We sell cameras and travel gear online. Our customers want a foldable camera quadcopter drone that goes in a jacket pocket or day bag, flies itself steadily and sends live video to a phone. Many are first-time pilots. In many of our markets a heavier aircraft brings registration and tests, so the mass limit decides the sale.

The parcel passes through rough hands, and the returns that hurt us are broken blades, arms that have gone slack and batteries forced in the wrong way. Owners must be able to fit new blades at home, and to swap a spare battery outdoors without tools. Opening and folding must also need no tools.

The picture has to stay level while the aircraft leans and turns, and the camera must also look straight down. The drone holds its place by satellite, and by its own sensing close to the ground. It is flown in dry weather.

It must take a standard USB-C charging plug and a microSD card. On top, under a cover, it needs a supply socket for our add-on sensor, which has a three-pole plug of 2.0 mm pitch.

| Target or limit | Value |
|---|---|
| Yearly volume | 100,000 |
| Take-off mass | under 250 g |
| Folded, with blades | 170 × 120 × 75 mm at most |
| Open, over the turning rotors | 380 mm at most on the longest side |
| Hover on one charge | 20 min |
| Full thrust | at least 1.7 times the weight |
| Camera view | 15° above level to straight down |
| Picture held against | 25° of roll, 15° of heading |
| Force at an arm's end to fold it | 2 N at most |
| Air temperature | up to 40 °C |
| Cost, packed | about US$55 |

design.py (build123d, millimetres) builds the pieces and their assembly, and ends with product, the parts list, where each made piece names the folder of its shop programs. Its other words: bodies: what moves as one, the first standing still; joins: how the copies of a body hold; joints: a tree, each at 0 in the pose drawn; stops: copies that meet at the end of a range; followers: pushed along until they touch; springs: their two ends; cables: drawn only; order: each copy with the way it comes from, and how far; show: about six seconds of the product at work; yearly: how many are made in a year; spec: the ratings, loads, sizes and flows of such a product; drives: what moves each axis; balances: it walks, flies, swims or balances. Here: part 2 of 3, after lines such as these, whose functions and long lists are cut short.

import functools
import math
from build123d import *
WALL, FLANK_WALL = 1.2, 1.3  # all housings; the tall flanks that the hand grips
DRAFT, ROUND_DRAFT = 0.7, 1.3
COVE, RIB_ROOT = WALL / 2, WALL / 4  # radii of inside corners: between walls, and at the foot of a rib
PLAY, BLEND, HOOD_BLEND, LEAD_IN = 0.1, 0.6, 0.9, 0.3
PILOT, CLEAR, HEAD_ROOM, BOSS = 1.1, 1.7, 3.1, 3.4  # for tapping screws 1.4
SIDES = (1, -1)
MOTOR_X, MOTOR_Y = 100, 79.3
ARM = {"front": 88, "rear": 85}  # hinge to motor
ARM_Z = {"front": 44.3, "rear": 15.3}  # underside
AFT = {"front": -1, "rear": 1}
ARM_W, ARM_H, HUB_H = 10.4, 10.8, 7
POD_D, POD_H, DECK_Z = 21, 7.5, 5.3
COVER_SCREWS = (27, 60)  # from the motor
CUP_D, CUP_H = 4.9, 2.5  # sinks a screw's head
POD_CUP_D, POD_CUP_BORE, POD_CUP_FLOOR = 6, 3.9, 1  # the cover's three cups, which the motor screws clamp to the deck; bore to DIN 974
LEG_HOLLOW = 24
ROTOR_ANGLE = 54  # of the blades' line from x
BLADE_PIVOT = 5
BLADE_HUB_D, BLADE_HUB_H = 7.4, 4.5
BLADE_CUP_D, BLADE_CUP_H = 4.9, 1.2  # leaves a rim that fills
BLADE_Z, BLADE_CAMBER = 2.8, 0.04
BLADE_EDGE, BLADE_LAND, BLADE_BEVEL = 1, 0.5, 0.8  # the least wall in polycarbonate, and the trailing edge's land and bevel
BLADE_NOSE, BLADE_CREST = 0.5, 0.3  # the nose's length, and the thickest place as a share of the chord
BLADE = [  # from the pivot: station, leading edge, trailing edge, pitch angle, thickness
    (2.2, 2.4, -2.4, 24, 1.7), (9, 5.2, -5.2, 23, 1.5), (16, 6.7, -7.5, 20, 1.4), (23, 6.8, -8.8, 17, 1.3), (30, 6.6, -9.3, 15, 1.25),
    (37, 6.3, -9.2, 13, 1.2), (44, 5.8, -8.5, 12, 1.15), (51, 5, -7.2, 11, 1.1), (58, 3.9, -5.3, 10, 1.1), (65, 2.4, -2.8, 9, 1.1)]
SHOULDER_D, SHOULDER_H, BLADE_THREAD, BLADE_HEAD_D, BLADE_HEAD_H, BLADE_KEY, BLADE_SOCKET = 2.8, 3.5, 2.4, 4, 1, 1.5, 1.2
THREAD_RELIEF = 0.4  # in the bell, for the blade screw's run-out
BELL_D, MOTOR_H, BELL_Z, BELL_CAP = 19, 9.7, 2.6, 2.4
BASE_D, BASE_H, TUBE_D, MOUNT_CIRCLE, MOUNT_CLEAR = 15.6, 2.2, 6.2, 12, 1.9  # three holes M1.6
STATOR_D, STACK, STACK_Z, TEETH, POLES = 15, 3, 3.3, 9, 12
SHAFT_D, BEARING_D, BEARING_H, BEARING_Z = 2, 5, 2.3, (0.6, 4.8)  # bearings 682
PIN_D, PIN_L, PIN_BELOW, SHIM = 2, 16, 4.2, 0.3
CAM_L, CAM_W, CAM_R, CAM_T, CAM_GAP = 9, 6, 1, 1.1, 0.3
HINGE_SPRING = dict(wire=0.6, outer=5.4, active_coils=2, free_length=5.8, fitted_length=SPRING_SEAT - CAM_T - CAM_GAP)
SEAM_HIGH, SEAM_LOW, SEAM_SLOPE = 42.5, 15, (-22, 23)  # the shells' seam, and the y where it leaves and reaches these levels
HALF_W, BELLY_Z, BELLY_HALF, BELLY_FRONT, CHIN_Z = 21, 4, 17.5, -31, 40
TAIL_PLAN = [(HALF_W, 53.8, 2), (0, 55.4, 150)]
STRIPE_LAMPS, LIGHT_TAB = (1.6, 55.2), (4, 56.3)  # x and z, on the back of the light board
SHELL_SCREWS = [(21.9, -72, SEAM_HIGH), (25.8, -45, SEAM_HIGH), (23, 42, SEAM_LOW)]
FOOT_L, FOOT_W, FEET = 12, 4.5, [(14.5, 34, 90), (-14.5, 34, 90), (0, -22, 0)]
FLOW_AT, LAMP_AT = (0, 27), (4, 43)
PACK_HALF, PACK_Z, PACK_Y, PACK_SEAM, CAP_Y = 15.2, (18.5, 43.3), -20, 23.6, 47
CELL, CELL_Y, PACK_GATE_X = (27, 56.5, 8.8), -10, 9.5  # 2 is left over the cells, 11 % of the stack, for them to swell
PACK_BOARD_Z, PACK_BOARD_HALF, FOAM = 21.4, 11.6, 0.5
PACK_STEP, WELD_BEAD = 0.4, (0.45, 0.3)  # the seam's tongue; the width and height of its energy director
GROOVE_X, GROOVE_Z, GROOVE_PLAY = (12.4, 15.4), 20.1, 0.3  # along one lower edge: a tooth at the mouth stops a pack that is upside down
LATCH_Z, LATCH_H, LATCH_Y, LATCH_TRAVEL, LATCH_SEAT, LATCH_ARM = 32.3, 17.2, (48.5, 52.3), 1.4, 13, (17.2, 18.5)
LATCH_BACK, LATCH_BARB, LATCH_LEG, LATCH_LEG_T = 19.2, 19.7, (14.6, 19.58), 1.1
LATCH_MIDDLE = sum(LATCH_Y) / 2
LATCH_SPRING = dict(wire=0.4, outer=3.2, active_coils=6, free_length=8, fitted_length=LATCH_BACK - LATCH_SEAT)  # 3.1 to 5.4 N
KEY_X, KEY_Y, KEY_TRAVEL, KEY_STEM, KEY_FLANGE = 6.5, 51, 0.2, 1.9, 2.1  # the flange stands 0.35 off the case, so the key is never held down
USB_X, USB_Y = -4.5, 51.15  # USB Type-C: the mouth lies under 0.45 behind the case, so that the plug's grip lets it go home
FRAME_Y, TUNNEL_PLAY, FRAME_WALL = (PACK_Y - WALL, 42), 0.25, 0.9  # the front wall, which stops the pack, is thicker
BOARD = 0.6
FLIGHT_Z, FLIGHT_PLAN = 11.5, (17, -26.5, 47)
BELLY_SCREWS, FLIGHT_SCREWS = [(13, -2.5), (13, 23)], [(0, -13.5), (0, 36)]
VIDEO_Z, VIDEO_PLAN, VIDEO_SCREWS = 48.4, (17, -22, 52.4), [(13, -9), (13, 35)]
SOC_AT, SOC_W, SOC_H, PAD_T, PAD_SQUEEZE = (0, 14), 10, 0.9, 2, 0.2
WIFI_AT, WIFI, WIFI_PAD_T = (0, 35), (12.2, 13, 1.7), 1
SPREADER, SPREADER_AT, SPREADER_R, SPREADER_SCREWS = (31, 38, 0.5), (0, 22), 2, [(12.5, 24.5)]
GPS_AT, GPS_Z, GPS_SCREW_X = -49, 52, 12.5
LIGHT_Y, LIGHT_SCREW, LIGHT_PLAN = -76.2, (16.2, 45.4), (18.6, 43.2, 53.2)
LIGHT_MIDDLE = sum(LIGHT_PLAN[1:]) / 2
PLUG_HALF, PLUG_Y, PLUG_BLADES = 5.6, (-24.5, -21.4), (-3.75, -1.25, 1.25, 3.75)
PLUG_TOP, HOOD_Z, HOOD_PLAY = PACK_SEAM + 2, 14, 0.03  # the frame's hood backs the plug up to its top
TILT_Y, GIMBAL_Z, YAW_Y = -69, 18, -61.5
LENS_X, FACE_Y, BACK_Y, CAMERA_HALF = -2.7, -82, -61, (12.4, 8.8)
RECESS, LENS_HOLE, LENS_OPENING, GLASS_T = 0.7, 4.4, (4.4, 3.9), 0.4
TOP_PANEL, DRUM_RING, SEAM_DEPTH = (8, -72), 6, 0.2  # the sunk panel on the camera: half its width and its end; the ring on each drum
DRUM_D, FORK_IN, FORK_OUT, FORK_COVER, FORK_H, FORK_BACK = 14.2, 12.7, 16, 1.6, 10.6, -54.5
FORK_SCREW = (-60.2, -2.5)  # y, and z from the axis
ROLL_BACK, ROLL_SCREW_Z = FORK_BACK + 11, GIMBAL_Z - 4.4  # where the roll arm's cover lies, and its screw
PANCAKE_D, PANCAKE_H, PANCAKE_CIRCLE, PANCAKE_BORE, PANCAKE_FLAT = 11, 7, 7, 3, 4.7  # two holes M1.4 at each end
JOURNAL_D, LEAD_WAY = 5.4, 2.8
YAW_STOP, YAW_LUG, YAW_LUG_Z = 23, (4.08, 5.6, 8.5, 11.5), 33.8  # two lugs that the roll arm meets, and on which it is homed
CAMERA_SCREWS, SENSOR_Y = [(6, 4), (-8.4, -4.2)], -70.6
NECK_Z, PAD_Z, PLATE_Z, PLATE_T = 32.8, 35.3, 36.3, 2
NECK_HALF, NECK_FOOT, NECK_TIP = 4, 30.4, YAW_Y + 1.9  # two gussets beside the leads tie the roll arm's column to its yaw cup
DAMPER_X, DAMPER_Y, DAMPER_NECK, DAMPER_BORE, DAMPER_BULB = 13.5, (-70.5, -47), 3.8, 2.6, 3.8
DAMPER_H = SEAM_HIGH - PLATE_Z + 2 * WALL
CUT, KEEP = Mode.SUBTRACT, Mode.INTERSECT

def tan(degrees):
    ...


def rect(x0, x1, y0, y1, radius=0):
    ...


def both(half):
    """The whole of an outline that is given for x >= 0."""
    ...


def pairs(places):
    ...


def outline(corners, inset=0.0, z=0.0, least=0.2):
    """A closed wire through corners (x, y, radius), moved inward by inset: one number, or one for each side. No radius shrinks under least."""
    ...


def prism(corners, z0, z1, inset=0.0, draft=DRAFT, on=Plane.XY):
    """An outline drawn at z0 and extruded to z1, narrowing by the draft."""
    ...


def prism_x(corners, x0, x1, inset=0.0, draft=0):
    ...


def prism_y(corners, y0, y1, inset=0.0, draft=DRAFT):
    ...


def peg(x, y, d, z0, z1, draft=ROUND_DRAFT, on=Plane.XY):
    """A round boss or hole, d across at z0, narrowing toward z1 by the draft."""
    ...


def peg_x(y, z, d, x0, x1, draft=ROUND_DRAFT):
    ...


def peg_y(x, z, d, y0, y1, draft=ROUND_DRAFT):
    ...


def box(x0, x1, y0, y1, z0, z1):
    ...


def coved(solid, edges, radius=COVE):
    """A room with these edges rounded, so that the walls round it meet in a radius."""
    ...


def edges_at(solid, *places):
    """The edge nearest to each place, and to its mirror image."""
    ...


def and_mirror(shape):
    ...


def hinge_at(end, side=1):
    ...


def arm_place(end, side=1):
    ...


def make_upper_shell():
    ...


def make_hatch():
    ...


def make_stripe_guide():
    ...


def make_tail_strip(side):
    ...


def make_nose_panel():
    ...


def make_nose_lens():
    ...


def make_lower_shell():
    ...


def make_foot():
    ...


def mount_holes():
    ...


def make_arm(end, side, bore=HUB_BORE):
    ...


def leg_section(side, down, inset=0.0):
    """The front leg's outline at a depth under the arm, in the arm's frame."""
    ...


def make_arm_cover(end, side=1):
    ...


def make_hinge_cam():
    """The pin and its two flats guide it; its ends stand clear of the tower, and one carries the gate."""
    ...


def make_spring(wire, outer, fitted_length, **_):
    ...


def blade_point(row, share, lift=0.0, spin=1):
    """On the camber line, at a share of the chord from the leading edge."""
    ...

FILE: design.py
def make_blade(spin):
    sections = []
    for row in BLADE:
        chord = row[1] - row[2]
        slant = math.hypot(1, tan(row[3]))
        edge = BLADE_EDGE * slant
        stations = [(BLADE_NOSE / chord, edge), (BLADE_CREST, row[4] * slant), (1 - BLADE_BEVEL / chord, edge), (1, BLADE_LAND)]
        top, under = ([blade_point(row, share, way * thickness / 2, spin) for share, thickness in stations] for way in SIDES)
        sections.append(Wire([Edge.make_three_point_arc(top[0], blade_point(row, 0, 0, spin), under[0]),
                              *(Edge.make_spline(face[:3], parameters=[share for share, _ in stations[:3]]) for face in (top, under)),
                              *Wire.make_polygon([top[2], top[3], under[3], under[2]], close=False).edges()]))
    with BuildPart() as blade:
        with BuildSketch(Plane.XZ):
            floor, bore, rim = BLADE_HUB_H - BLADE_CUP_H, SHOULDER_D / 2 + PLAY, BLADE_HUB_D / 2
            Polygon((bore, 0), (rim - 0.1, 0), (rim, BLADE_Z), (rim - 0.1, BLADE_HUB_H),
                    (BLADE_CUP_D / 2 + 0.1, BLADE_HUB_H), (BLADE_CUP_D / 2, floor), (bore, floor), align=None)
        revolve(axis=Axis.Z)
        add(Solid.make_loft(sections).cut(peg(0, 0, BLADE_CUP_D + 0.6, -1, 7, 0)))
    return blade.part


def make_blade_screw():
    with BuildPart() as screw:
        with BuildSketch(Plane.XZ):
            top = SHOULDER_H + BLADE_HEAD_H
            Polygon((0, -BLADE_THREAD), (0.8, -BLADE_THREAD), (1, 0.2 - BLADE_THREAD), (1, 0), (SHOULDER_D / 2, 0), (SHOULDER_D / 2, SHOULDER_H),
                    (BLADE_HEAD_D / 2, SHOULDER_H), (BLADE_HEAD_D / 2, top - 0.25), (BLADE_HEAD_D / 2 - 0.25, top), (0, top), align=None)
        revolve(axis=Axis.Z)
        with BuildSketch(Plane.XY.offset(top)):
            RegularPolygon(BLADE_KEY / 2, 6, major_radius=False)
        extrude(amount=-BLADE_SOCKET, mode=CUT)
    return screw.part


# The bought outrunner, standing on its mounting face.


def make_motor_base():
    with BuildPart() as base:
        with BuildSketch():
            Circle(BASE_D / 2)
            with PolarLocations(5.2, 3, 60):
                SlotOverall(4.4, 2, rotation=90, mode=CUT)
            with Locations(*mount_holes()):
                Circle(0.8, mode=CUT)
        extrude(amount=BASE_H)
        add(peg(0, 0, TUBE_D, 0, BEARING_Z[1] + BEARING_H, 0))
        add([peg(0, 0, BEARING_D - 1, 0, 9, 0), peg(0, 0, BEARING_D, 0, BEARING_Z[0] + BEARING_H, 0), peg(0, 0, BEARING_D, BEARING_Z[1], 9, 0)], mode=CUT)
    return base.part


def make_motor_core():
    with BuildPart() as core:
        with BuildSketch(Plane.XY.offset(STACK_Z)):
            Circle(STATOR_D / 2)
            Circle(STATOR_D / 2 - 0.7, mode=CUT)
            with PolarLocations(STATOR_D / 2, TEETH, 180 / TEETH):
                Rectangle(3, 1, mode=CUT)
            with PolarLocations(5.3, TEETH):
                Rectangle(3.4, 1.2)
            Circle(TUBE_D / 2 + 0.8)
            Circle(TUBE_D / 2, mode=CUT)
        extrude(amount=STACK)
    return core.part


def make_motor_winding():
    with BuildPart() as winding:
        with Locations((0, 0, STACK_Z + STACK / 2)):
            with PolarLocations(5.35, TEETH):
                Box(2.5, 2.7, STACK + 1.4)
        chamfer(winding.edges().filter_by(lambda e: abs(e.length - 2.5) < 0.01), 0.5)
        with Locations((0, 0, STACK_Z + STACK / 2)):
            with PolarLocations(5.35, TEETH):
                Box(3, 1.2, STACK, mode=CUT)
        add(peg(0, 0, 9.6, STACK_Z - 0.8, STACK_Z - 0.3, 0).cut(peg(0, 0, 8.6, 0, 9, 0)))  # the leads from coil to coil
    return winding.part


def make_motor_bearing():
    with BuildPart() as bearing:
        with BuildSketch():
            Circle(BEARING_D / 2)
            Circle(SHAFT_D / 2 + 0.01, mode=CUT)
        extrude(amount=BEARING_H)
    return bearing.part


def make_motor_bell():
    cap = MOTOR_H - BELL_CAP
    with BuildPart() as bell:
        add(peg(0, 0, BELL_D, BELL_Z, MOTOR_H, 0))
        chamfer(bell.edges().group_by(Axis.Z)[-1], 0.4)
        add(peg(0, 0, BELL_D - 1.4, 0, cap, 0), mode=CUT)
        with BuildSketch(Plane.XY.offset(cap)) as windows:
            Circle(7.9)
            Rectangle(BELL_D, 3.4, mode=CUT)
            Rectangle(2, BELL_D, mode=CUT)
            Circle(2.9, mode=CUT)
            fillet(windows.vertices(), 0.5)
            with Locations((BLADE_PIVOT, 0), (0, 0), (-BLADE_PIVOT, 0)):
                Circle(1)
        extrude(amount=BELL_CAP, mode=CUT)
        with Locations(*pairs([(BLADE_PIVOT, 0, MOTOR_H)])):
            Hole(1.05, THREAD_RELIEF)
    return bell.part


def make_motor_magnets():
    with BuildPart() as magnets:
        with BuildSketch(Plane.XY.offset(STACK_Z - 0.3)):
            Circle(BELL_D / 2 - 0.7)
            RegularPolygon(STATOR_D / 2 + 0.25, POLES, major_radius=False, mode=CUT)
            with PolarLocations(8, POLES):
                Rectangle(1.4, 0.5, mode=CUT)
        extrude(amount=STACK + 0.6)
    return magnets.part


def make_motor_shaft():
    with BuildPart() as shaft:
        add(peg(0, 0, SHAFT_D, -0.4, MOTOR_H + 0.3, 0))
        add(peg(0, 0, 3.4, BEARING_Z[0] - 0.45, BEARING_Z[0] - 0.05, 0))  # retaining clip
    return shaft.part


# Gimbal: damper plate, yaw motor, roll arm, roll motor, fork, tilt motor, camera.


def damper_places():
    return pairs([(DAMPER_X, y) for y in DAMPER_Y])


def pancake_holes():
    return [(side * PANCAKE_CIRCLE / 2, 0) for side in SIDES]


def damper_room():
    """What the core pin forms: the bore, and the hollow of the bulb."""
    bore, waist = DAMPER_BORE / 2, DAMPER_H / 2 - 2 * WALL - 0.6
    side = [Edge.make_three_point_arc((bore, 0, -waist), (DAMPER_BULB / 2, 0, 0), (bore, 0, waist)),
            *Wire.make_polygon([(bore, 0, waist), (bore, 0, 20), (0, 0, 20), (0, 0, -DAMPER_H / 2), (bore, 0, -DAMPER_H / 2), (bore, 0, -waist)],
                               close=False).edges()]
    return Solid.revolve(Face(Wire(side)), 360, Axis.Z)


def make_damper():
    """A hollow bulb of 30 Shore A. On four the gimbal swings at about 60 Hz, half the rotors' speed in hover"""
    seat, neck, flange = DAMPER_H / 2 - 2 * WALL, DAMPER_NECK / 2, DAMPER_NECK / 2 + 0.8
    with BuildPart() as damper:
        with BuildSketch(Plane.XZ):
            with BuildLine():
                for way in SIDES:
                    Polyline([(r, way * (seat + z)) for r, z in ((neck + 0.2, -0.6), (flange, -0.5), (flange, 0), (neck, 0), (neck, WALL), (flange, WALL),
                                                                 (flange, WALL + 0.4), (neck - 0.2, 2 * WALL), (0, 2 * WALL))])
                ThreePointArc((neck + 0.2, seat - 0.6), (DAMPER_BULB / 2 + 0.6, 0), (neck + 0.2, 0.6 - seat))
                Line((0, DAMPER_H / 2), (0, -DAMPER_H / 2))
            make_face()
        revolve(axis=Axis.Z)
        add(damper_room(), mode=CUT)
    return damper.part


def make_damper_plate():
    top = PAD_Z + PANCAKE_H
    with BuildPart() as plate:
        with BuildSketch(Plane.XY.offset(PLATE_Z)):
            with Locations((0, sum(DAMPER_Y) / 2)):
                RectangleRounded(2 * DAMPER_X + 8, DAMPER_Y[1] - DAMPER_Y[0] + 8, 4)
        extrude(amount=PLATE_T)
        for x, y in damper_places():
            add([peg(x, y, DAMPER_NECK, PLATE_Z, PLATE_Z + PLATE_T, 0), peg(x, y, 9, PLATE_Z + WALL, PLATE_Z + PLATE_T, -10)], mode=CUT)
        add(peg(0, YAW_Y, DRUM_D, PLATE_Z + 0.5, top + WALL, 1))
        add(peg(0, YAW_Y, PANCAKE_D + 0.5, PLATE_Z - 1, top, 1), mode=CUT)
        add([peg(x, YAW_Y + y, CLEAR, top - 1, top + 2, 0) for x, y in pancake_holes()], mode=CUT)
        add(prism(rect(-1.6, 1.6, YAW_Y - 1.6, YAW_Y + 4.8, 1), top - 1, top + 2, draft=0), mode=CUT)  # for the leads
        add(and_mirror(Pos(0, YAW_Y) * Rot(0, 0, -YAW_STOP) * prism(rect(*YAW_LUG), PLATE_Z + 0.3, YAW_LUG_Z, draft=0)))
    return plate.part


def roll_arm_rear_room():
    """The back of the roll arm, in which the leads run down, and the hole for its cover's screw"""
    seat = FORK_BACK + PANCAKE_H
    channel = prism_y(rect(-2.9, 2.9, GIMBAL_Z + 8, PAD_Z - WALL), seat + 5, FORK_BACK + 1.7)
    post = prism_y(rect(-1.6, 1.6, GIMBAL_Z - DRUM_D / 2 - 1, ROLL_SCREW_Z + 1.6, 1.5), seat + 6, seat, draft=-1)
    return [peg_y(0, GIMBAL_Z, DRUM_D - 2.3, seat + 5, seat + WALL).cut(post), peg_y(0, ROLL_SCREW_Z, 0.95, seat + 5, seat, 0),
            prism_y(rect(-2.8, 2.8, GIMBAL_Z, GIMBAL_Z + 9), seat + 5, seat + WALL), channel,
            prism_y(rect(-2, 2, NECK_Z - 2.6, PAD_Z - WALL - 0.15), FORK_BACK + 2, NECK_TIP - 0.2)]


def make_roll_arm():
    seat, mouth = FORK_BACK + PANCAKE_H, FORK_BACK + 0.5
    with BuildPart() as arm:
        add(peg(0, YAW_Y, DRUM_D, PAD_Z, NECK_Z, 1))
        add(peg_y(0, GIMBAL_Z, DRUM_D, mouth, ROLL_BACK, 0))
        add(prism(rect(-4.2, 4.2, mouth - 1, seat + 5), GIMBAL_Z + 4, PAD_Z) & box(-9, 9, mouth, ROLL_BACK, 0, 40))
        add(peg(0, YAW_Y, DRUM_D - 2 * WALL, NECK_Z - 1, PAD_Z - WALL, 1), mode=CUT)
        gusset = prism_x([(YAW_Y, PAD_Z), (YAW_Y, PAD_Z - WALL), (mouth - 3, NECK_FOOT), (seat, NECK_FOOT), (seat, PAD_Z)], -9, 9)
        add(prism(rect(-NECK_HALF, NECK_HALF, NECK_TIP, mouth + 1), PAD_Z, NECK_FOOT, draft=1) & gusset)
        add(peg_y(0, GIMBAL_Z, PANCAKE_D + 0.6, mouth - 1, seat), mode=CUT)
        add(roll_arm_rear_room(), mode=CUT)
        add([peg(x, YAW_Y + y, CLEAR, PAD_Z - 2, PAD_Z + 1, 0) for x, y in pancake_holes()], mode=CUT)
        add([peg_y(x, GIMBAL_Z + z, CLEAR, seat - 1, seat + 2, 0) for x, z in pancake_holes()], mode=CUT)
        add([peg(0, YAW_Y, 3.2, PAD_Z - 2, PAD_Z + 1, 0), prism_y(rect(-1.6, 1.6, GIMBAL_Z - 1.6, GIMBAL_Z + 4.6, 1), seat - 1, seat + 2, draft=0)], mode=CUT)
    return arm.part


def make_roll_cover():
    """Shuts the roll arm's back"""
    face = ROLL_BACK + FORK_COVER
    with BuildPart() as cover:
        add([peg_y(0, GIMBAL_Z, DRUM_D, ROLL_BACK, face, 0), prism_y(rect(-4.05, 4.05, GIMBAL_Z, PAD_Z), ROLL_BACK, face, draft=0)])
        chamfer(cover.edges().group_by(Axis.Y)[-1], 0.5)
        add(prism_y(rect(-2.75, 2.75, PAD_Z - 2.6, PAD_Z - WALL - 0.15), ROLL_BACK, ROLL_BACK - 1.2, draft=1))  # keys it in the channel
        add([peg_y(0, ROLL_SCREW_Z, 1.5, ROLL_BACK, face, 0), peg_y(0, ROLL_SCREW_Z, 2.6, face, ROLL_BACK + 1, 0)], mode=CUT)
    return cover.part


def fork_side(x0, x1):
    """The fork's side: a drum on the tilt axis, and an arm that tapers back from it."""
    arm = prism_x([(TILT_Y, GIMBAL_Z - FORK_H / 2 - 0.4), (FORK_BACK, GIMBAL_Z - FORK_H / 2, 1),
                   (FORK_BACK, GIMBAL_Z + FORK_H / 2, 1), (TILT_Y, GIMBAL_Z + FORK_H / 2 + 0.4)], x0, x1)
    return arm.fuse(peg_x(TILT_Y, GIMBAL_Z, DRUM_D, x0, x1, 0))


def fork_side_room():
    """What the side core forms in the left arm: the drum's bore, the leads' channel and the cover's screw hole"""
    return [peg_x(TILT_Y, GIMBAL_Z, PANCAKE_D + 0.35, FORK_OUT + 1, FORK_IN - 1),
            prism_x(rect(TILT_Y, FORK_BACK - WALL, GIMBAL_Z - 0.6, GIMBAL_Z + 4), FORK_OUT + 1, FORK_IN + WALL, draft=1),
            prism_x(rect(FORK_BACK - 3.7, FORK_BACK - WALL - 0.05, GIMBAL_Z - 0.5, GIMBAL_Z + 3.9), FORK_OUT, FORK_IN - 0.5, draft=1),
            peg_x(FORK_SCREW[0], GIMBAL_Z + FORK_SCREW[1], 0.95, FORK_OUT + 1, FORK_IN - 0.5, 0)]


def fork_gap():
    """The room between the arms, with its draft, and the channel in the cross bar."""
    bar = FORK_BACK - 3.8
    return [prism_y(rect(-FORK_IN, FORK_IN, -20, 60), bar, TILT_Y - 30, draft=-0.55),
            prism_y(rect(-FORK_IN, FORK_IN, GIMBAL_Z - FORK_H / 2 + WALL, GIMBAL_Z + FORK_H / 2 - WALL), bar - 0.2, FORK_BACK - WALL, draft=0)]


def make_fork():
    with BuildPart() as fork:
        add(and_mirror(fork_side(FORK_IN, FORK_OUT)))
        add(fork_side(-FORK_IN, FORK_IN) & box(-20, 20, FORK_BACK - 3.8, FORK_BACK, 0, 40))
        add(fork_gap(), mode=CUT)
        add([copy for room in fork_side_room() for copy in and_mirror(room)], mode=CUT)
        add([peg_y(x, GIMBAL_Z + z, CLEAR, FORK_BACK - 2, FORK_BACK + 1, 0) for x, z in pancake_holes()], mode=CUT)
        add(peg_y(0, GIMBAL_Z, 3.2, FORK_BACK - 2, FORK_BACK + 1, 0), mode=CUT)
    return fork.part


def make_fork_cover(side):
    """On the left it carries the tilt motor, on the right the camera's hollow journal."""
    face = FORK_OUT + FORK_COVER
    with BuildPart() as cover:
        add(fork_side(FORK_OUT, face))
        chamfer(cover.edges().group_by(Axis.X)[-1], 0.5)
        ring = [peg_x(TILT_Y, GIMBAL_Z, DRUM_RING + wide, face - SEAM_DEPTH, face + 1, 0) for wide in (0.4, -0.4)]
        add(ring[0].cut(ring[1]), mode=CUT)
        holes = [(FORK_SCREW[0], GIMBAL_Z + FORK_SCREW[1])]
        if side > 0:
            holes.append((TILT_Y, GIMBAL_Z))
            add([peg_x(TILT_Y, GIMBAL_Z + z, 1.35, FORK_OUT, FORK_OUT - 1.2, 0) for z, _ in pancake_holes()])  # pegs that key the motor
        else:
            add(peg_x(TILT_Y, GIMBAL_Z, JOURNAL_D, FORK_OUT, CAMERA_HALF[0] - WALL - 0.3))
            add([peg_x(TILT_Y, GIMBAL_Z, JOURNAL_D - 2, 10, FORK_OUT),
                 prism_x(rect(TILT_Y, TILT_Y + 4, GIMBAL_Z - LEAD_WAY / 2, GIMBAL_Z + LEAD_WAY / 2), 10, FORK_OUT, draft=DRAFT)], mode=CUT)
            spigot = peg_x(TILT_Y, GIMBAL_Z, PANCAKE_D, FORK_OUT, FORK_OUT - 1, 2)
            add(spigot.cut(peg_x(TILT_Y, GIMBAL_Z, PANCAKE_D - 2, 10, 20, 0), box(10, 20, TILT_Y, FORK_BACK, GIMBAL_Z - LEAD_WAY / 2, GIMBAL_Z + 4.2)))
        for y, z in holes:
            add([peg_x(y, z, 1.5, 10, face, 0) & box(FORK_OUT, 20, -90, 0, 0, 40), peg_x(y, z, 2.6, face + 1, FORK_OUT + 1, 0)], mode=CUT)
        if side < 0:
            mirror(about=Plane.YZ, mode=Mode.REPLACE)
    return cover.part


def camera_body(rows, depth=0.0):
    """Rows of y, and how far the sides and the top stand in from the seam's outline there."""
    x, z = CAMERA_HALF
    plan = rect(-x, x, GIMBAL_Z - z, GIMBAL_Z + z, 3.4)
    return Plane.XZ * Solid.make_loft([outline(plan, [depth + top, depth + side] * 2, -y) for y, side, top in rows], ruled=True)


def rotor_seat():
    """The flatted bore in which the tilt motor's rotor is bonded"""
    return peg_x(TILT_Y, GIMBAL_Z, PANCAKE_D - 0.32, 8.6, 14, 0) & box(0, 20, -90, TILT_Y + PANCAKE_FLAT + 0.04, 0, 40)


def journal_bush():
    return peg_x(TILT_Y, GIMBAL_Z, JOURNAL_D + 0.1, -14, -10, 0)


def rotor_ring(play=0.0):
    return peg_x(TILT_Y, GIMBAL_Z, PANCAKE_D + 1.6 + 2 * play, 10 - play, CAMERA_HALF[0] - 0.3 + 10 * play, 0)


def camera_front_room():
    return camera_body([(TILT_Y + 1, 0, 0), (FACE_Y + RECESS + WALL, 0.4, 0.7)], WALL)


def camera_back_room():
    return camera_body([(TILT_Y - 1, -0.05, -0.05), (TILT_Y + 4, 0.2, 0.4), (BACK_Y - WALL, 0.7, 2)], WALL)


def recess_plan():
    return rect(-10, 10, GIMBAL_Z - 6.3, GIMBAL_Z + 6.3, 1.6)


def make_camera_front():
    with BuildPart() as case:
        rows = [(TILT_Y, 0, 0), (FACE_Y + 1, 0.35, 0.6), (FACE_Y, 1.3, 1.4)]
        add(camera_body(rows))
        panel = prism(rect(-TOP_PANEL[0], TOP_PANEL[0], FACE_Y - 5, TOP_PANEL[1], 1.5), GIMBAL_Z + CAMERA_HALF[1] - 0.9, 40, draft=0)
        add(panel.cut(camera_body(rows[:2] + [(FACE_Y - 1, 0.4, 0.7)], SEAM_DEPTH)), mode=CUT)
        add(camera_front_room(), mode=CUT)
        add(prism_y(recess_plan(), FACE_Y - 1, FACE_Y + RECESS, -PLAY, 0), mode=CUT)
        wide, high = LENS_OPENING
        add(prism_y(rect(LENS_X - wide, LENS_X + wide, GIMBAL_Z - high, GIMBAL_Z + high, 1.2), FACE_Y, FACE_Y + 3, draft=0), mode=CUT)
        for x, z in CAMERA_SCREWS:
            add(peg_y(x, GIMBAL_Z + z, 2.8, SENSOR_Y - BOARD, FACE_Y + 1.2, -0.5))
            add(peg_y(x, GIMBAL_Z + z, PILOT, SENSOR_Y, SENSOR_Y - 5.5, 0), mode=CUT)
        add(rotor_ring() & box(0, 20, TILT_Y, BACK_Y, 0, 40))
        cheek = prism_y(rect(10, 13, 0, 40), TILT_Y, FACE_Y + 1, draft=-0.5)  # a thicker wall round the rotor
        add(cheek & camera_body([(TILT_Y, 0, 0), (FACE_Y + 1, 0.35, 0.6)], WALL / 2))
        add([rotor_seat(), journal_bush()], mode=CUT)
    return case.part


def make_camera_back():
    with BuildPart() as case:
        add(camera_body([(TILT_Y, 0, 0), (TILT_Y + 4.4, 0.2, 0.4), (BACK_Y, 0.9, 2.7)]))
        add(camera_back_room(), mode=CUT)
        for x, z in CAMERA_SCREWS:
            add(peg_y(x, GIMBAL_Z + z, 3.6, SENSOR_Y, TILT_Y + 0.2, -1))
            add(peg_y(x, GIMBAL_Z + z, 5.1, SENSOR_Y + 0.5, BACK_Y, -0.5)
                & camera_body([(TILT_Y - 2, 0, 0), (TILT_Y + 4.2, 0.2, 0.4), (BACK_Y - 0.5, 0.8, 2.4)], WALL / 2).cut(box(-20, 20, -80, TILT_Y, 0, 40)))
            add([peg_y(x, GIMBAL_Z + z, CLEAR - 0.1, SENSOR_Y - 1, BACK_Y, 0), peg_y(x, GIMBAL_Z + z, HEAD_ROOM, BACK_Y + 1, TILT_Y + 1, 0.5)], mode=CUT)
        add([rotor_ring(PLAY), journal_bush()], mode=CUT)
    return case.part


def make_camera_window():
    with BuildPart() as window:
        add(prism_y(recess_plan(), FACE_Y + RECESS - GLASS_T, FACE_Y + RECESS, 2 * PLAY, 0))
    return window.part


def make_camera_module():
    """The bought sensor board with its lens, which looks along z."""
    tip = SENSOR_Y - FACE_Y - RECESS - WALL - 2 * PLAY
    with BuildPart() as module:
        with BuildSketch():
            with Locations((1.6, 0)):
                RectangleRounded(18.6, 12.8, 2)
            with Locations(*((x - LENS_X, z) for x, z in CAMERA_SCREWS)):
                Circle(CLEAR / 2, mode=CUT)
        extrude(amount=BOARD)
        with BuildSketch(Plane.XY.offset(BOARD)):
            RectangleRounded(7.8, 7.8, 0.5)
        extrude(amount=4)
        add(peg(0, 0, 7, BOARD, tip, 0))  # lens barrel M7
        add(peg(0, 0, LENS_HOLE, tip, tip - 0.8, 50), mode=CUT)
        add(box(-2.3, 4.7, -1.5, 1.5, -2.4, 0))  # socket for the lead
    return module.part

def make_pancake_stator(hollow):
    """The fixed half of a bought gimbal motor: base, bearing tube and wound teeth."""
    with BuildPart() as stator:
        add([peg(0, 0, PANCAKE_D, 0, 1.8, 0), peg(0, 0, 5, 0, 5, 0)])
        with Locations((0, 0, 3.5)):
            with PolarLocations(3.2, TEETH):
                Box(1.8, 1.4, 2.6)
        add([peg(0, 0, PANCAKE_BORE + 0.7, 0 if hollow else 2.2, 6, 0), peg(0, 0, 1.4, 0, 3, 0), *(peg(x, y, 1.4, 0, 1.8, 0) for x, y in pancake_holes())],
            mode=CUT)
    return stator.part


def make_pancake_rotor(hollow):
    """Its moving half: a magnet can with a flat, on its shaft."""
    with BuildPart() as rotor:
        add(peg(0, 0, PANCAKE_D - 0.4, 2, PANCAKE_H, 0))
        add([peg(0, 0, 8.6, 1, 5.2, 0), box(-9, 9, PANCAKE_FLAT, 9, 3, 8)], mode=CUT)
        add(peg(0, 0, PANCAKE_BORE + 0.65, 0.3 if hollow else 2.3, 6, 0))
        if hollow:
            add([peg(0, 0, PANCAKE_BORE, 0, 8, 0), *(peg(x, y, 1.4, 5.2, PANCAKE_H, 0) for x, y in pancake_holes())], mode=CUT)
    return rotor.part


# Battery: two cells on a board, in a welded case with a sprung latch on each side. Only the latches' ribs are seen


def pack_plan(nose=1.5):
    return both([(PACK_HALF, PACK_Y, nose), (PACK_HALF, CAP_Y, 0), (HALF_W, CAP_Y, 0), *TAIL_PLAN])


def pack_room(way):
    """The inside of the upper (1) or lower (-1) half. The ceiling's edges stay square only where the latches' legs run."""
    if way < 0:
        return prism(pack_plan(), PACK_SEAM + 1, PACK_Z[0] + WALL, WALL)
    room = prism(pack_plan(WALL + 2 * COVE), PACK_SEAM - 1, PACK_Z[1] - WALL, WALL)
    return coved(room, [edge for edge in room.edges().group_by(Axis.Z)[-1] if edge.center().Y < CAP_Y])


def pack_openings(way):
    """Notches in the seam for the contact socket, the USB-C socket and the power button."""
    notches = [(-PLUG_HALF - PLAY, PLUG_HALF + PLAY, PACK_Y - 1, PACK_Y + 1.5, 1.7),
               (USB_X - 4.6, USB_X + 4.6, 52.6, 57, 1.75), (KEY_X - 2.2, KEY_X + 2.2, 52.6, 57, 1.25)]
    return [box(x0, x1, y0, y1, PACK_SEAM - way, PACK_SEAM + way * high) for x0, x1, y0, y1, high in notches]


def latch_notches():
    arm = prism(rect(LATCH_ARM[0] - LATCH_TRAVEL, LATCH_ARM[1], CAP_Y - 1, CAP_Y + 2), PACK_SEAM - 1, LATCH_Z + 3 + PLAY, -0.12, 0.5)
    return [*and_mirror(prism(rect(16.1, 23, *LATCH_Y), PACK_SEAM - 1, LATCH_Z + LATCH_H / 2 + PLAY, -0.26, 0.5)), *and_mirror(arm)]


def pack_step(play=0.0):
    """The tongue all round the seam, which locates the halves for the weld."""
    return prism(pack_plan(), PACK_SEAM - 0.5, PACK_SEAM + PACK_STEP + play, WALL / 2 - play, 0)


def energy_director():
    """A sharp bead on the tongue, drawn as moulded: it melts into the lid as the halves are welded."""
    (width, height), top = WELD_BEAD, PACK_SEAM + PACK_STEP
    outer, inner = (prism(pack_plan(), top, top + height, WALL * 0.75 - way * width / 2, way * 30) for way in SIDES)
    return outer.cut(inner)


def pack_groove(grow=0.0):
    return prism(rect(*GROOVE_X, PACK_Y - 5, 60), PACK_Z[0] - 1, GROOVE_Z + grow, -grow, 1)


def pack_pegs():
    return pairs([(9, -15.5)])


def leg_guides(z0, z1):
    """The ribs each side of a latch's leg."""
    return [prism(rect(LATCH_SEAT + 0.2, HALF_W, y + way * PLAY, y + way * 2), z0, z1, draft=-0.55) for y, way in zip(LATCH_Y, (-1, 1))]


def cell_pad_plan():
    return rect(-PACK_BOARD_HALF, PACK_BOARD_HALF, CELL_Y - 1.5, CELL_Y + CELL[1], 1.5)


def make_battery_top():
    inside = prism(pack_plan(), PACK_SEAM, PACK_Z[1] - WALL / 2, WALL / 2)
    with BuildPart() as case:
        add(prism(pack_plan(), PACK_SEAM, PACK_Z[1]))
        chamfer(case.edges().group_by(Axis.Z)[-1], 0.4)
        add([pack_room(1), pack_step(0.03)], mode=CUT)
        add(and_mirror(prism(rect(LATCH_SEAT - WALL, LATCH_SEAT, CAP_Y + 1.4, 53.6), LATCH_Z - 3, PACK_Z[1] - 0.5, 0.03, -0.5)))  # the latch springs' seats
        add(and_mirror(leg_guides(LATCH_Z + LATCH_H / 2 - 0.5, PACK_Z[1])[1] & inside))
        stop = prism(rect(10, PACK_HALF, CELL_Y - 1.4, CELL_Y - 0.4), PACK_SEAM + 1.2, PACK_Z[1], draft=-0.5)  # keeps the cells off their leads' lands
        add(and_mirror(stop & inside))
        add([*pack_openings(1), *latch_notches()], mode=CUT)
        wall, tail = PACK_HALF - WALL, TAIL_PLAN[1][1] - 2
        fillet(edges_at(case.part, (0, tail, PACK_Z[1] - WALL)), COVE)
        roots = [(wall, CELL_Y - 1.4), (wall, CELL_Y - 0.4), (LATCH_SEAT, tail), (PACK_HALF, CAP_Y)]
        fillet(edges_at(case.part, *((x, y, LATCH_Z + 5) for x, y in roots)), RIB_ROOT)
    return case.part


def make_battery_bottom():
    inside, floor = prism(pack_plan(), PACK_SEAM, PACK_Z[0] + WALL / 2, WALL / 2), PACK_Z[0] + WALL / 2
    leg = LATCH_Z - LATCH_H / 2 - LATCH_LEG_T - PLAY
    with BuildPart() as case:
        add(prism(pack_plan(), PACK_SEAM, PACK_Z[0]))
        chamfer(case.edges().group_by(Axis.Z)[0], 0.4)
        add([pack_step(), energy_director()])
        add(pack_room(-1), mode=CUT)
        add(and_mirror(prism(rect(10.3, 11.3, -11, 46), floor, PACK_BOARD_Z, draft=1)))  # ribs under the board
        add(box(GROOVE_X[0] - WALL, GROOVE_X[1] + WALL, PACK_Y, 60, floor, PACK_BOARD_Z) & inside)  # the wall over the groove
        for x, y in pack_pegs():
            add([peg(x, y, 3, floor, PACK_BOARD_Z), peg(x, y, 1.5, PACK_BOARD_Z, PACK_BOARD_Z + 1.6)])
        bed = prism(rect(LATCH_SEAT + 0.2, HALF_W, LATCH_MIDDLE - 0.5, LATCH_MIDDLE + 0.5), leg, floor, draft=-0.5)
        end = prism(rect(LATCH_LEG[1] + 0.03, HALF_W, LATCH_Y[0] - 1, LATCH_Y[1] + 1), PACK_SEAM, floor, draft=-0.55)
        add([copy for rib in (*leg_guides(PACK_SEAM, floor), bed, end) for copy in and_mirror(rib & inside)])  # the way for each latch's lower leg
        add(and_mirror(box(LATCH_LEG[0], HALF_W + 1, LATCH_Y[0] - 0.3, LATCH_Y[1] + 0.3, PACK_SEAM, PACK_SEAM + 2)), mode=CUT)
        add([*pack_openings(-1), pack_groove()], mode=CUT)
    return case.part


def make_latch():
    """The left latch; turned over, it is the right one. Let go, it stands so far proud that a fingertip presses it right in."""
    face, (y0, y1) = HALF_W + LATCH_TRAVEL, LATCH_Y
    low, high = LATCH_Z - LATCH_H / 2, LATCH_Z + LATCH_H / 2
    with BuildPart() as latch:
        add(prism_x(rect(y0, y1, low, high, 0.5), LATCH_BACK, face))
        add([box(face - 0.3, face + 1, y - 0.15, y + 0.15, low - 1, high + 1) for y in (LATCH_MIDDLE + k * 1.025 for k in (-1, 0, 1))], mode=CUT)  # grip ribs
        for z, way in ((low, -1), (high, 1)):  # legs that guide it and stop it, one each side of the spring
            add(prism_x(rect(y0, y1, z - way * 0.6, z + way * LATCH_LEG_T), LATCH_LEG[1], LATCH_LEG[0], draft=0.55))
        barb = CAP_Y - 1.55
        hook = [(LATCH_ARM[0], y0 + 0.5), (LATCH_ARM[1], y0 + 0.5), (LATCH_ARM[1], barb),
                (LATCH_BARB, barb, 0.2), (LATCH_BARB, barb - 0.5), (LATCH_ARM[1] - 0.2, barb - 2.8), (LATCH_ARM[0], barb - 2.8)]
        add(prism(hook, LATCH_Z - 3, LATCH_Z + 3, draft=0))  # hook with a 30 degree lead-in
        root = box(LATCH_ARM[0], LATCH_BACK + 0.1, y0, LATCH_MIDDLE, LATCH_Z - 5, LATCH_Z + 5)
        add(root.cut(peg_x(LATCH_MIDDLE, LATCH_Z, LATCH_SPRING["outer"] + 0.2, LATCH_SEAT, face, 0)))
        add(peg_x(LATCH_MIDDLE, LATCH_Z, LATCH_SPRING["outer"] + 0.2, LATCH_SEAT, LATCH_BACK, 0), mode=CUT)
        add(peg_x(LATCH_MIDDLE, LATCH_Z, 2.2, LATCH_BACK, LATCH_BACK - 4, 1))  # the spring's peg
    return latch.part


def make_cell_pad():
    """Foam with tape on both faces, between the board and the lower cell."""
    with BuildPart() as pad:
        add(prism(cell_pad_plan(), 0, FOAM, draft=0))
    return pad.part


def make_power_button():
    with BuildPart() as button:
        add(prism_y(rect(KEY_X - 3, KEY_X + 3, PACK_SEAM - 1.4, PACK_SEAM + 1.4, 0.5), KEY_Y + 0.7, KEY_Y + KEY_FLANGE, draft=0))
        add(prism_y(rect(KEY_X - 2, KEY_X + 2, PACK_SEAM - 1.05, PACK_SEAM + 1.05, 0.5), KEY_Y + KEY_FLANGE, KEY_Y + 4.3, draft=1))
        add(peg_y(KEY_X, PACK_SEAM, 1.6, KEY_Y, KEY_Y + KEY_STEM, 0), mode=CUT)
    return button.part


def make_key_switch():
    with BuildPart() as switch:
        add(box(KEY_X - 2.2, KEY_X + 2.2, KEY_Y - 2.8, KEY_Y, PACK_BOARD_Z + BOARD, PACK_SEAM + 1.7))
        add(peg_y(KEY_X, PACK_SEAM, 2.1, KEY_Y - 1.2 - KEY_TRAVEL, KEY_Y - 0.4, 0), mode=CUT)
        add(peg_y(KEY_X, PACK_SEAM, 1.6, KEY_Y - 1, KEY_Y + 1, 0), mode=CUT)
    return switch.part


def make_key_plunger():
    with BuildPart() as plunger:
        add([peg_y(KEY_X, PACK_SEAM, 1.5, KEY_Y - 1, KEY_Y + KEY_STEM, 0), peg_y(KEY_X, PACK_SEAM, 2, KEY_Y - 1.2, KEY_Y - 0.4, 0)])
    return plunger.part


def make_cell():
    width, length, thickness = CELL
    with BuildPart() as cell:
        with BuildSketch(Plane.XZ):
            with Locations((0, thickness / 2)):
                RectangleRounded(width, thickness, 2)
        extrude(amount=-length)
    return cell.part


def plug_blades(grow=0.0):
    return [box(x - 0.3, x + 0.3, PLUG_Y[1] - 1, PACK_Y + 4 + grow, PACK_SEAM - 1 - grow, PACK_SEAM + 1 + grow) for x in PLUG_BLADES]


def make_battery_socket():
    with BuildPart() as socket:
        add(box(-PLUG_HALF, PLUG_HALF, PACK_Y + PLAY, PACK_Y + 6, PACK_BOARD_Z + BOARD, PACK_SEAM + 1.6))
        add(plug_blades(PLAY), mode=CUT)
    return socket.part


def make_battery_plug():
    with BuildPart() as plug:
        add(box(-PLUG_HALF, PLUG_HALF, *PLUG_Y, FLIGHT_Z + BOARD, PLUG_TOP))
        add(plug_blades())
    return plug.part


# Middle frame and boards


def tunnel():
    """The battery's room, which widens to the tail for draft."""
    plan = rect(-PACK_HALF - TUNNEL_PLAY, PACK_HALF + TUNNEL_PLAY, PACK_Z[0] - PLAY, PACK_Z[1] + TUNNEL_PLAY, COVE + PLAY)
    room = prism_y(plan, PACK_Y, FRAME_Y[1] + 12, draft=-0.5)
    return coved(room, room.edges().group_by(Axis.Y)[0])


def frame_windows():
    return [prism(rect(-10, 10, y - 7, y + 7, 2), 10, 50, draft=0) for y in (-4, 13, 30)]


def plug_notches():
    """For the plug's blades, and for the gate marks on the battery's nose."""
    return [prism(rect(x0, x1, PACK_Y - 4, PACK_Y + deep), 14, PACK_SEAM + 1.6)
            for x0, x1, deep in ((0.6 - PLUG_HALF, PLUG_HALF - 0.6, 4.6), (PACK_GATE_X - 2.2, PACK_GATE_X + 2.2, 1.5))]


def plug_hood():
    """Backs the battery plug and holds it from both sides, so that the pack's push doesn't reach its solder joints."""
    middle, plug = sum(PACK_Z) / 2, rect(-PLUG_HALF, PLUG_HALF, PLUG_Y[0], PACK_Y)
    walls = prism(rect(-PLUG_HALF, PLUG_HALF, PLUG_Y[0], FRAME_Y[0] - 1), middle, HOOD_Z, -WALL - 0.4, 0.5)
    room = prism(plug, HOOD_Z, middle, -HOOD_PLAY - (PLUG_TOP - HOOD_Z) * tan(0.5), 0.5)
    return walls.cut(room, prism(plug, HOOD_Z, HOOD_Z + 1, -0.5, 30))


def make_frame():
    middle, spread = sum(PACK_Z) / 2, (FRAME_Y[1] - PACK_Y) * tan(0.5)
    half = PACK_HALF + TUNNEL_PLAY + FRAME_WALL + PLAY
    plan = both([(half, FRAME_Y[0] - PLAY, 1.5), (half + spread, FRAME_Y[1] + 2, 0)])
    with BuildPart() as frame:
        add([prism(plan, middle, z) for z in (10, 50)])
        add(prism_x([(FRAME_Y[0] - 1, PACK_Z[0] - PLAY - FRAME_WALL), (FRAME_Y[1], PACK_Z[0] - PLAY - FRAME_WALL - spread),
                     (FRAME_Y[1], PACK_Z[1] + TUNNEL_PLAY + FRAME_WALL + spread), (FRAME_Y[0] - 1, PACK_Z[1] + TUNNEL_PLAY + FRAME_WALL)], -30, 30), mode=KEEP)
        for places, end, root, deep in ((BELLY_SCREWS, FLIGHT_Z + BOARD, PACK_Z[0], 4.6),
                                        (VIDEO_SCREWS, VIDEO_Z, PACK_Z[1], -3.8), (SPREADER_SCREWS, spreader_z(), PACK_Z[1], -4.6)):
            for x, y in pairs(places):
                add(peg(x, y, BOSS, end, root, -ROUND_DRAFT))
                add(peg(x, y, PILOT + 0.08, end, end + deep, 1), mode=CUT)
        add(plug_hood())
        add([tunnel(), *plug_notches(), *frame_windows()], mode=CUT)
    return frame.part


def spreader_z():
    return VIDEO_Z + BOARD + SOC_H + PAD_T * (1 - PAD_SQUEEZE)


def board_shapes():
    """For each board: its outline, its holes (x, y, d) and its thickness."""
    half, low, high = LIGHT_PLAN
    light = both([(x, z - LIGHT_MIDDLE, 1) for x, z in ((half, low), (half, high), (LIGHT_TAB[0], high), LIGHT_TAB)])
    return {"flight": (rect(-FLIGHT_PLAN[0], *FLIGHT_PLAN, 2), [(x, y, CLEAR) for x, y in pairs(BELLY_SCREWS) + FLIGHT_SCREWS], BOARD),
            "video": (rect(-VIDEO_PLAN[0], *VIDEO_PLAN, 2),
                      [*((x, y, CLEAR) for x, y in pairs(VIDEO_SCREWS)), *((x, y, BOSS + 0.6) for x, y in pairs(SPREADER_SCREWS))], BOARD),
            "light": (light, [(x, z - LIGHT_MIDDLE, CLEAR) for x, z in pairs([LIGHT_SCREW])], BOARD),
            "battery": (rect(-PACK_BOARD_HALF, PACK_BOARD_HALF, PACK_Y + 1.4, 53.3, 2), [(x, y, 1.6) for x, y in pack_pegs()], BOARD)}


def make_board(name):
    corners, holes, thickness = board_shapes()[name]
    with BuildPart() as board:
        add(prism(corners, 0, thickness, draft=0))
        for x, y, d in holes:
            with Locations((x, y, thickness)):
                Hole(d / 2)
    return board.part


def make_heat_spreader():
    with BuildPart() as spreader:
        with BuildSketch():
            RectangleRounded(*SPREADER[:2], SPREADER_R)
            with Locations(*((x, y - SPREADER_AT[1]) for x, y in pairs(SPREADER_SCREWS))):
                Circle(CLEAR / 2, mode=CUT)
        extrude(amount=SPREADER[2])
    return spreader.part


def make_block(length, width, height):
    with BuildPart() as block:
        Box(length, width, height, align=(Align.CENTER, Align.CENTER, Align.MIN))
    return block.part


def make_receiver():
    """The bought satellite receiver: a ceramic patch on a board, with its shield and compass below."""
    with BuildPart() as receiver:
        add(prism(rect(-GPS_SCREW_X - 2.4, GPS_SCREW_X + 2.4, -10, 10, 2), 0, BOARD, draft=0))
        add([prism(rect(-9, 9, -9, 9, 2), BOARD, BOARD + 2, draft=0), box(-7, 7, -8, 4, -1.8, 0), box(-4.5, 4.5, 6, 10, -2.9, 0)])  # socket JST SH, 7 poles
        add([peg(x, 0, CLEAR, -1, 2, 0) for x, in pairs([(GPS_SCREW_X,)])], mode=CUT)
    return receiver.part


def make_flow_camera():
    with BuildPart() as camera:
        add([prism(rect(-4, 4, -4, 4, 0.5), 0, -3, draft=0), peg(0, 0, 5, -3, -6, 0)])
        add(peg(0, 0, 3.4, -6, -5.4, 55), mode=CUT)
    return camera.part


def make_antenna():
    with BuildPart() as antenna:
        Cylinder(0.8, 20, align=(Align.CENTER, Align.CENTER, Align.MIN))
    return antenna.part


# Standard parts


def make_screw(d, length, head_d, head_h, point=0.0):
    with BuildPart() as screw:
        with BuildSketch(Plane.XZ):
            tip = [(0.15, -length), (d / 2, point - length)] if point else [(d / 2 - 0.15, -length), (d / 2, 0.15 - length)]
            Polygon((0, -length), *tip, (d / 2, 0), (head_d / 2, 0), (head_d / 2, head_h * 0.55), (head_d * 0.35, head_h), (0, head_h), align=None)
        revolve(axis=Axis.Z)
        with Locations((0, 0, head_h)):
            Box(head_d * 0.55, 0.35, head_h, mode=CUT)
            Box(0.35, head_d * 0.55, head_h, mode=CUT)
    return screw.part


def make_pin():
    with BuildPart() as pin:
        Cylinder(PIN_D / 2, PIN_L, align=(Align.CENTER, Align.CENTER, Align.MIN))
        chamfer(pin.edges().filter_by(GeomType.CIRCLE), 0.2)
    return pin.part


def make_shim():
    with BuildPart() as shim:
        with BuildSketch():
            Circle(2.5)
            Circle(1.1, mode=CUT)
        extrude(amount=SHIM)
    return shim.part


# Places

ARMS = [(end, side) for end in ARM for side in SIDES]
UP, FORTH, RIGHT = Rot(180, 0, 0), Rot(-90, 0, 0), Rot(0, 90, 0)  # the way a screw points, where it isn't down


def spin(end, side):
    """1 for a rotor that runs counter-clockwise from above."""
    return AFT[end] * side


def motor_place(end, side):
    return arm_place(end, side) * Pos(ARM[end], 0, DECK_Z)


def bell_place(end, side):
    return Pos(side * MOTOR_X, AFT[end] * MOTOR_Y, ARM_Z[end] + DECK_Z) * Rot(0, 0, -spin(end, side) * ROTOR_ANGLE)


def blade_places(end, side):
    return [bell_place(end, side) * Rot(0, 0, angle) * Pos(BLADE_PIVOT, 0, MOTOR_H) for angle in (0, 180)]


def hinge_place(end, side, height):
    return Pos(*hinge_at(end, side), ARM_Z[end] + height)


def antenna_place(side):
    return arm_place("front", side) * Pos(leg_section(side, LEG_HOLLOW).bounding_box().center())


YAW_MOTOR = Pos(0, YAW_Y, PAD_Z + PANCAKE_H) * Rot(180, 0, 0)
ROLL_MOTOR = Pos(0, FORK_BACK + PANCAKE_H, GIMBAL_Z) * Rot(90, 0, 0)
TILT_MOTOR = Pos(FORK_OUT, TILT_Y, GIMBAL_Z) * Rot(0, -90, 0)
CAMERA_MODULE = Pos(LENS_X, SENSOR_Y, GIMBAL_Z) * Rot(90, 0, 0)
LIGHT_BOARD = Pos(0, LIGHT_Y + BOARD, LIGHT_MIDDLE) * Rot(90, 0, 0)
LATCHES = [Location(), Pos(0, 0, LATCH_Z) * Rot(0, 180, 0) * Pos(0, 0, -LATCH_Z)]

if __name__ == "__main__":
    base, core, winding, bearing = make_motor_base(), make_motor_core(), make_motor_winding(), make_motor_bearing()
    bell, magnets, shaft = make_motor_bell(), make_motor_magnets(), make_motor_shaft()
    blade = {way: make_blade(way) for way in SIDES}
    blade_screw, rear_cover, cam, pin, shim = make_blade_screw(), make_arm_cover("rear"), make_hinge_cam(), make_pin(), make_shim()
    hinge_spring, latch_spring, latch, cell = make_spring(**HINGE_SPRING), make_spring(**LATCH_SPRING), make_latch(), make_cell()
    foot, damper, antenna, stator, rotor = make_foot(), make_damper(), make_antenna(), make_pancake_stator(True), make_pancake_rotor(True)
    long_screw, screw, short_screw = (make_screw(1.4, length, 2.7, 1.15, 1.1) for length in (6, 5, 4))
    motor_screw, gimbal_screw, fork_screw = make_screw(1.6, 4, 3.2, 1.3), make_screw(1.4, 3, 2.4, 0.6), make_screw(1.2, 4, 2.3, 0.5)
    assembly = Compound(children=[
        Location() * make_lower_shell(),  # Lower shell-1
        Location() * make_frame(),  # Middle frame-1
        Location() * make_hatch(),  # Hatch-1
        Location() * make_nose_panel(),  # Nose panel-1
        Location() * make_nose_lens(),  # Nose lens-1
        Location() * make_stripe_guide(),  # Stripe guide-1
        Location() * make_tail_strip(1),  # Left tail strip-1
        Location() * make_tail_strip(-1),  # Right tail strip-1
        *[Pos(x, y) * Rot(0, 0, angle) * foot for x, y, angle in FEET],  # Foot
        *[Pos(x, y, z - WALL) * UP * long_screw for x, y, z in pairs(SHELL_SCREWS)],  # Shell screw
        *[Pos(x, y, FLIGHT_Z - WALL) * UP * long_screw for x, y in pairs(BELLY_SCREWS)],  # Shell screw
        arm_place("front", 1) * make_arm("front", 1),  # Front left arm-1
        arm_place("front", -1) * make_arm("front", -1),  # Front right arm-1
        arm_place("rear", 1) * make_arm("rear", 1),  # Rear left arm-1
        arm_place("rear", -1) * make_arm("rear", -1),  # Rear right arm-1
        arm_place("front", 1) * make_arm_cover("front", 1),  # Left leg cover-1
        arm_place("front", -1) * make_arm_cover("front", -1),  # Right leg cover-1
        *[arm_place("rear", side) * rear_cover for side in SIDES],  # Rear arm cover
        *[arm_place(end, side) * Pos(ARM[end] - back, 0, CUP_H - WALL) * UP * screw for end, side in ARMS for back in COVER_SCREWS],  # Cover screw
        *[antenna_place(side) * antenna for side in SIDES],  # Antenna
        *[hinge_place(*arm, -PIN_BELOW) * pin for arm in ARMS],  # Hinge pin
        *[hinge_place(*arm, -SHIM) * shim for arm in ARMS],  # Hinge shim
        *[hinge_place(*arm, HUB_H) * cam for arm in ARMS],  # Hinge cam
        *[hinge_place(*arm, HUB_H + CAM_GAP + CAM_T) * hinge_spring for arm in ARMS],  # Hinge spring
        *[motor_place(*arm) * base for arm in ARMS],  # Motor base
        *[motor_place(*arm) * core for arm in ARMS],  # Motor core
        *[motor_place(*arm) * winding for arm in ARMS],  # Motor winding
        *[motor_place(*arm) * Pos(0, 0, z) * bearing for arm in ARMS for z in BEARING_Z],  # Motor bearing
        *[bell_place(*arm) * bell for arm in ARMS],  # Motor bell
        *[bell_place(*arm) * magnets for arm in ARMS],  # Motor magnets
        *[bell_place(*arm) * shaft for arm in ARMS],  # Motor shaft
        *[motor_place(*arm) * Pos(x, y, -WALL - POD_CUP_FLOOR) * UP * motor_screw for arm in ARMS for x, y in mount_holes()],  # Motor screw
        *[place * blade[1] for arm in ARMS if spin(*arm) > 0 for place in blade_places(*arm)],  # Blade A
        *[place * blade[-1] for arm in ARMS if spin(*arm) < 0 for place in blade_places(*arm)],  # Blade B
        *[place * blade_screw for arm in ARMS for place in blade_places(*arm)],  # Blade screw
        Pos(0, 0, FLIGHT_Z) * make_board("flight"),  # Flight board-1
        Location() * make_battery_plug(),  # Battery plug-1
        Pos(*FLOW_AT, FLIGHT_Z) * make_flow_camera(),  # Flow camera-1
        Pos(0, 0, VIDEO_Z) * make_board("video"),  # Video board-1
        Pos(*SOC_AT, VIDEO_Z + BOARD) * make_block(SOC_W, SOC_W, SOC_H),  # Image processor-1
        Pos(*SOC_AT, VIDEO_Z + BOARD + SOC_H) * make_block(SOC_W, SOC_W, PAD_T),  # Thermal pad-1
        Pos(*WIFI_AT, VIDEO_Z + BOARD) * make_block(*WIFI),  # WiFi module-1
        Pos(*WIFI_AT, VIDEO_Z + BOARD + WIFI[2]) * make_block(SOC_W, SOC_W, WIFI_PAD_T),  # WiFi pad-1
        Pos(*SPREADER_AT, spreader_z()) * make_heat_spreader(),  # Heat spreader-1
        Pos(0, GPS_AT, GPS_Z) * make_receiver(),  # Satellite receiver-1
        LIGHT_BOARD * make_board("light"),  # Light board-1
        *[Pos(x, y, FLIGHT_Z + BOARD) * short_screw for x, y in FLIGHT_SCREWS],  # Board screw
        *[Pos(x, y, VIDEO_Z + BOARD) * short_screw for x, y in pairs(VIDEO_SCREWS)],  # Board screw
        *[Pos(x, y, spreader_z() + SPREADER[2]) * short_screw for x, y in pairs(SPREADER_SCREWS)],  # Board screw
        *[Pos(x, y, GPS_Z) * UP * short_screw for x, y in pairs([(GPS_SCREW_X, GPS_AT)])],  # Board screw
        *[Pos(x, LIGHT_Y + BOARD, z) * FORTH * short_screw for x, z in pairs([LIGHT_SCREW])],  # Board screw
        Location() * make_battery_bottom(),  # Battery bottom-1
        Location() * make_battery_top(),  # Battery top-1
        Pos(0, 0, PACK_BOARD_Z) * make_board("battery"),  # Battery board-1
        Pos(0, 0, PACK_BOARD_Z + BOARD) * make_cell_pad(),  # Cell pad-1
        *[Pos(0, CELL_Y, PACK_BOARD_Z + BOARD + FOAM + k * CELL[2]) * cell for k in range(2)],  # Cell
        Location() * make_battery_socket(),  # Battery socket-1
        Location() * make_key_switch(),  # Key switch-1
        Location() * make_key_plunger(),  # Key plunger-1
        Location() * make_power_button(),  # Power button-1
        *[place * latch for place in LATCHES],  # Battery latch
        *[place * Pos(LATCH_SEAT, LATCH_MIDDLE, LATCH_Z) * RIGHT * latch_spring for place in LATCHES],  # Latch spring
        *[Pos(x, y, (SEAM_HIGH + PLATE_Z) / 2) * damper for x, y in damper_places()],  # Damper
        Location() * make_damper_plate(),  # Damper plate-1
        Location() * make_roll_arm(),  # Roll arm-1
        Location() * make_roll_cover(),  # Roll cover-1
        Location() * make_fork(),  # Fork-1
        Location() * make_fork_cover(1),  # Left fork cover-1
        Location() * make_fork_cover(-1),  # Right fork cover-1
        *[place * stator for place in (YAW_MOTOR, ROLL_MOTOR)],  # Gimbal stator
        *[place * rotor for place in (YAW_MOTOR, ROLL_MOTOR)],  # Gimbal rotor
        TILT_MOTOR * make_pancake_stator(False),  # Tilt stator-1
        TILT_MOTOR * make_pancake_rotor(False),  # Tilt rotor-1
        *[place * Pos(x, y, z) * way * gimbal_screw for place in (YAW_MOTOR, ROLL_MOTOR) for z, way in ((-WALL, UP), (PANCAKE_H + WALL, Rot())) for x, y in pancake_holes()],  # Gimbal screw
        TILT_MOTOR * Pos(0, 0, -1) * UP * gimbal_screw,  # Gimbal screw
        *[Pos(side * (FORK_OUT + 1), FORK_SCREW[0], GIMBAL_Z + FORK_SCREW[1]) * Rot(0, side * 90, 0) * fork_screw for side in SIDES],  # Fork screw
        Pos(0, ROLL_BACK + 1, ROLL_SCREW_Z) * FORTH * fork_screw,  # Fork screw
        Location() * make_camera_front(),  # Camera front-1
        Location() * make_camera_back(),  # Camera back-1
        CAMERA_MODULE * make_camera_module(),  # Camera module-1
        Location() * make_camera_window(),  # Camera window-1
        *[Pos(x, TILT_Y + 1, GIMBAL_Z + z) * FORTH * make_screw(1.4, 7, 2.7, 1.15, 1.1) for x, z in CAMERA_SCREWS],  # Camera screw
        Location() * make_upper_shell(),  # Upper shell-1
    ])


def copies(name, *numbers):
    return [f"{name}-{n}" for n in numbers or (1,)]


def point(place, x=0.0, y=0.0, z=0.0):
    return [round(v, 3) for v in (place * Pos(x, y, z)).position]


def label(end, side):
    return f"{end} {'left' if side > 0 else 'right'}"


def made(name, material, finish):
    return {name: {"folder": name.lower().replace(" ", "_"), "material": material, "finish": finish}}


def bought(name, what, material, finish, grams, **more):
    return {name: {"bought": what, "material": material, "finish": finish, "grams": grams, **more}}


def tapped(d, pitch, places, z0, z1):
    return [{"male": False, "d": d, "pitch": pitch, "from": [x, y, z0], "to": [x, y, z1]} for x, y in places]


def put(names, way=None, travel=20):
    return {"put": names, "from": [round(v, 4) for v in way], "travel": travel} if way else {"put": names}


GREY, BLACK, GREEN, SMOKE = "#8e9398 plastic", "#161616 plastic", "#5ee65e plastic", "#84756c plastic"
MOTOR = "brushless outrunner motor 1503, 2400 KV, 7.4 V, 4 A, shaft 2, leads with a 3-pole Pico-Lock plug"
GIMBAL_MOTOR = "brushless gimbal motor 1107 with Hall sensors, hollow shaft, fine-wire lead, 7.4 V 0.3 A"
TILT_DRIVE = "brushless gimbal motor 1107 with Hall sensors, flatted rotor, fine-wire lead, 7.4 V 0.3 A"
KEY_SWITCH = "side-push tactile switch 4.4 x 2.8, 12 V 50 mA"
X, Y, Z, DOWN, AHEAD = [1, 0, 0], [0, 1, 0], [0, 0, 1], [0, 0, -1], [0, -1, 0]

pieces = {}
for names, material, finish in (
        (("Lower shell", "Upper shell", "Hatch", "Nose panel", "Battery bottom", "Battery top", "Power button"), "ABS", GREY),
        (("Battery latch",), "acetal (POM)", GREY),
        (("Front left arm", "Front right arm", "Rear left arm", "Rear right arm", "Left leg cover", "Right leg cover", "Rear arm cover"), "PC-ABS", GREY),
        (("Middle frame", "Camera front", "Camera back"), "ABS", BLACK),
        (("Damper plate", "Roll arm", "Roll cover", "Fork", "Left fork cover", "Right fork cover"), "PC-ABS", BLACK),
        (("Nose lens", "Stripe guide", "Left tail strip", "Right tail strip"), "PC", GREEN),
        (("Blade A", "Blade B"), "PC", SMOKE),
        (("Hinge cam",), "acetal (POM)", "white plastic"),
        (("Damper",), "silicone", "black rubber"),
        (("Foot",), "rubber EPDM", "dark grey rubber"),
        (("Cell pad",), "foam", "black rubber"),
        (("Hinge spring", "Latch spring"), "stainless steel 304", "stainless steel"),
        (("Blade screw",), "cold-heading steel C10C", "blackened steel"),
        (("Heat spreader",), "aluminium 5052-H32", "aluminium"),
        (("Flight board", "Video board", "Light board", "Battery board"), "FR4", "green")):
    for name in names:
        pieces |= made(name, material, finish)
pieces["Blade screw"]["threads"] = [{"male": True, "d": 2, "pitch": 0.4, "from": [0, 0, 0], "to": [0, 0, -BLADE_THREAD]}]
pieces |= {
    "Shell screw": {"bought": "TAPPING 1.4x6"}, "Cover screw": {"bought": "TAPPING 1.4x5"}, "Board screw": {"bought": "TAPPING 1.4x4"},
    "Camera screw": {"bought": "TAPPING 1.4x7", "finish": "blackened steel"},
    "Motor screw": {"bought": "ISO7045 M1.6x4"}, "Hinge pin": {"bought": "ISO2338 2x16"},
    **bought("Gimbal screw", "precision pan head screw M1.4 x 3, cross recess", "steel", "blackened steel", 0.05,
             threads=[{"male": True, "d": 1.4, "pitch": 0.3, "from": [0, 0, 0], "to": [0, 0, -3]}]),
    **bought("Fork screw", "thread-forming precision screw 1.2 x 4, low head, cross recess", "steel", "blackened steel", 0.04,
             threads=[{"male": True, "d": 1.2, "pitch": -0.54, "from": [0, 0, 0], "to": [0, 0, -4]}]),
    **bought("Hinge shim", "ptfe washer M2, 2.2 x 5 x 0.3", "PTFE", "white plastic", 0.01),
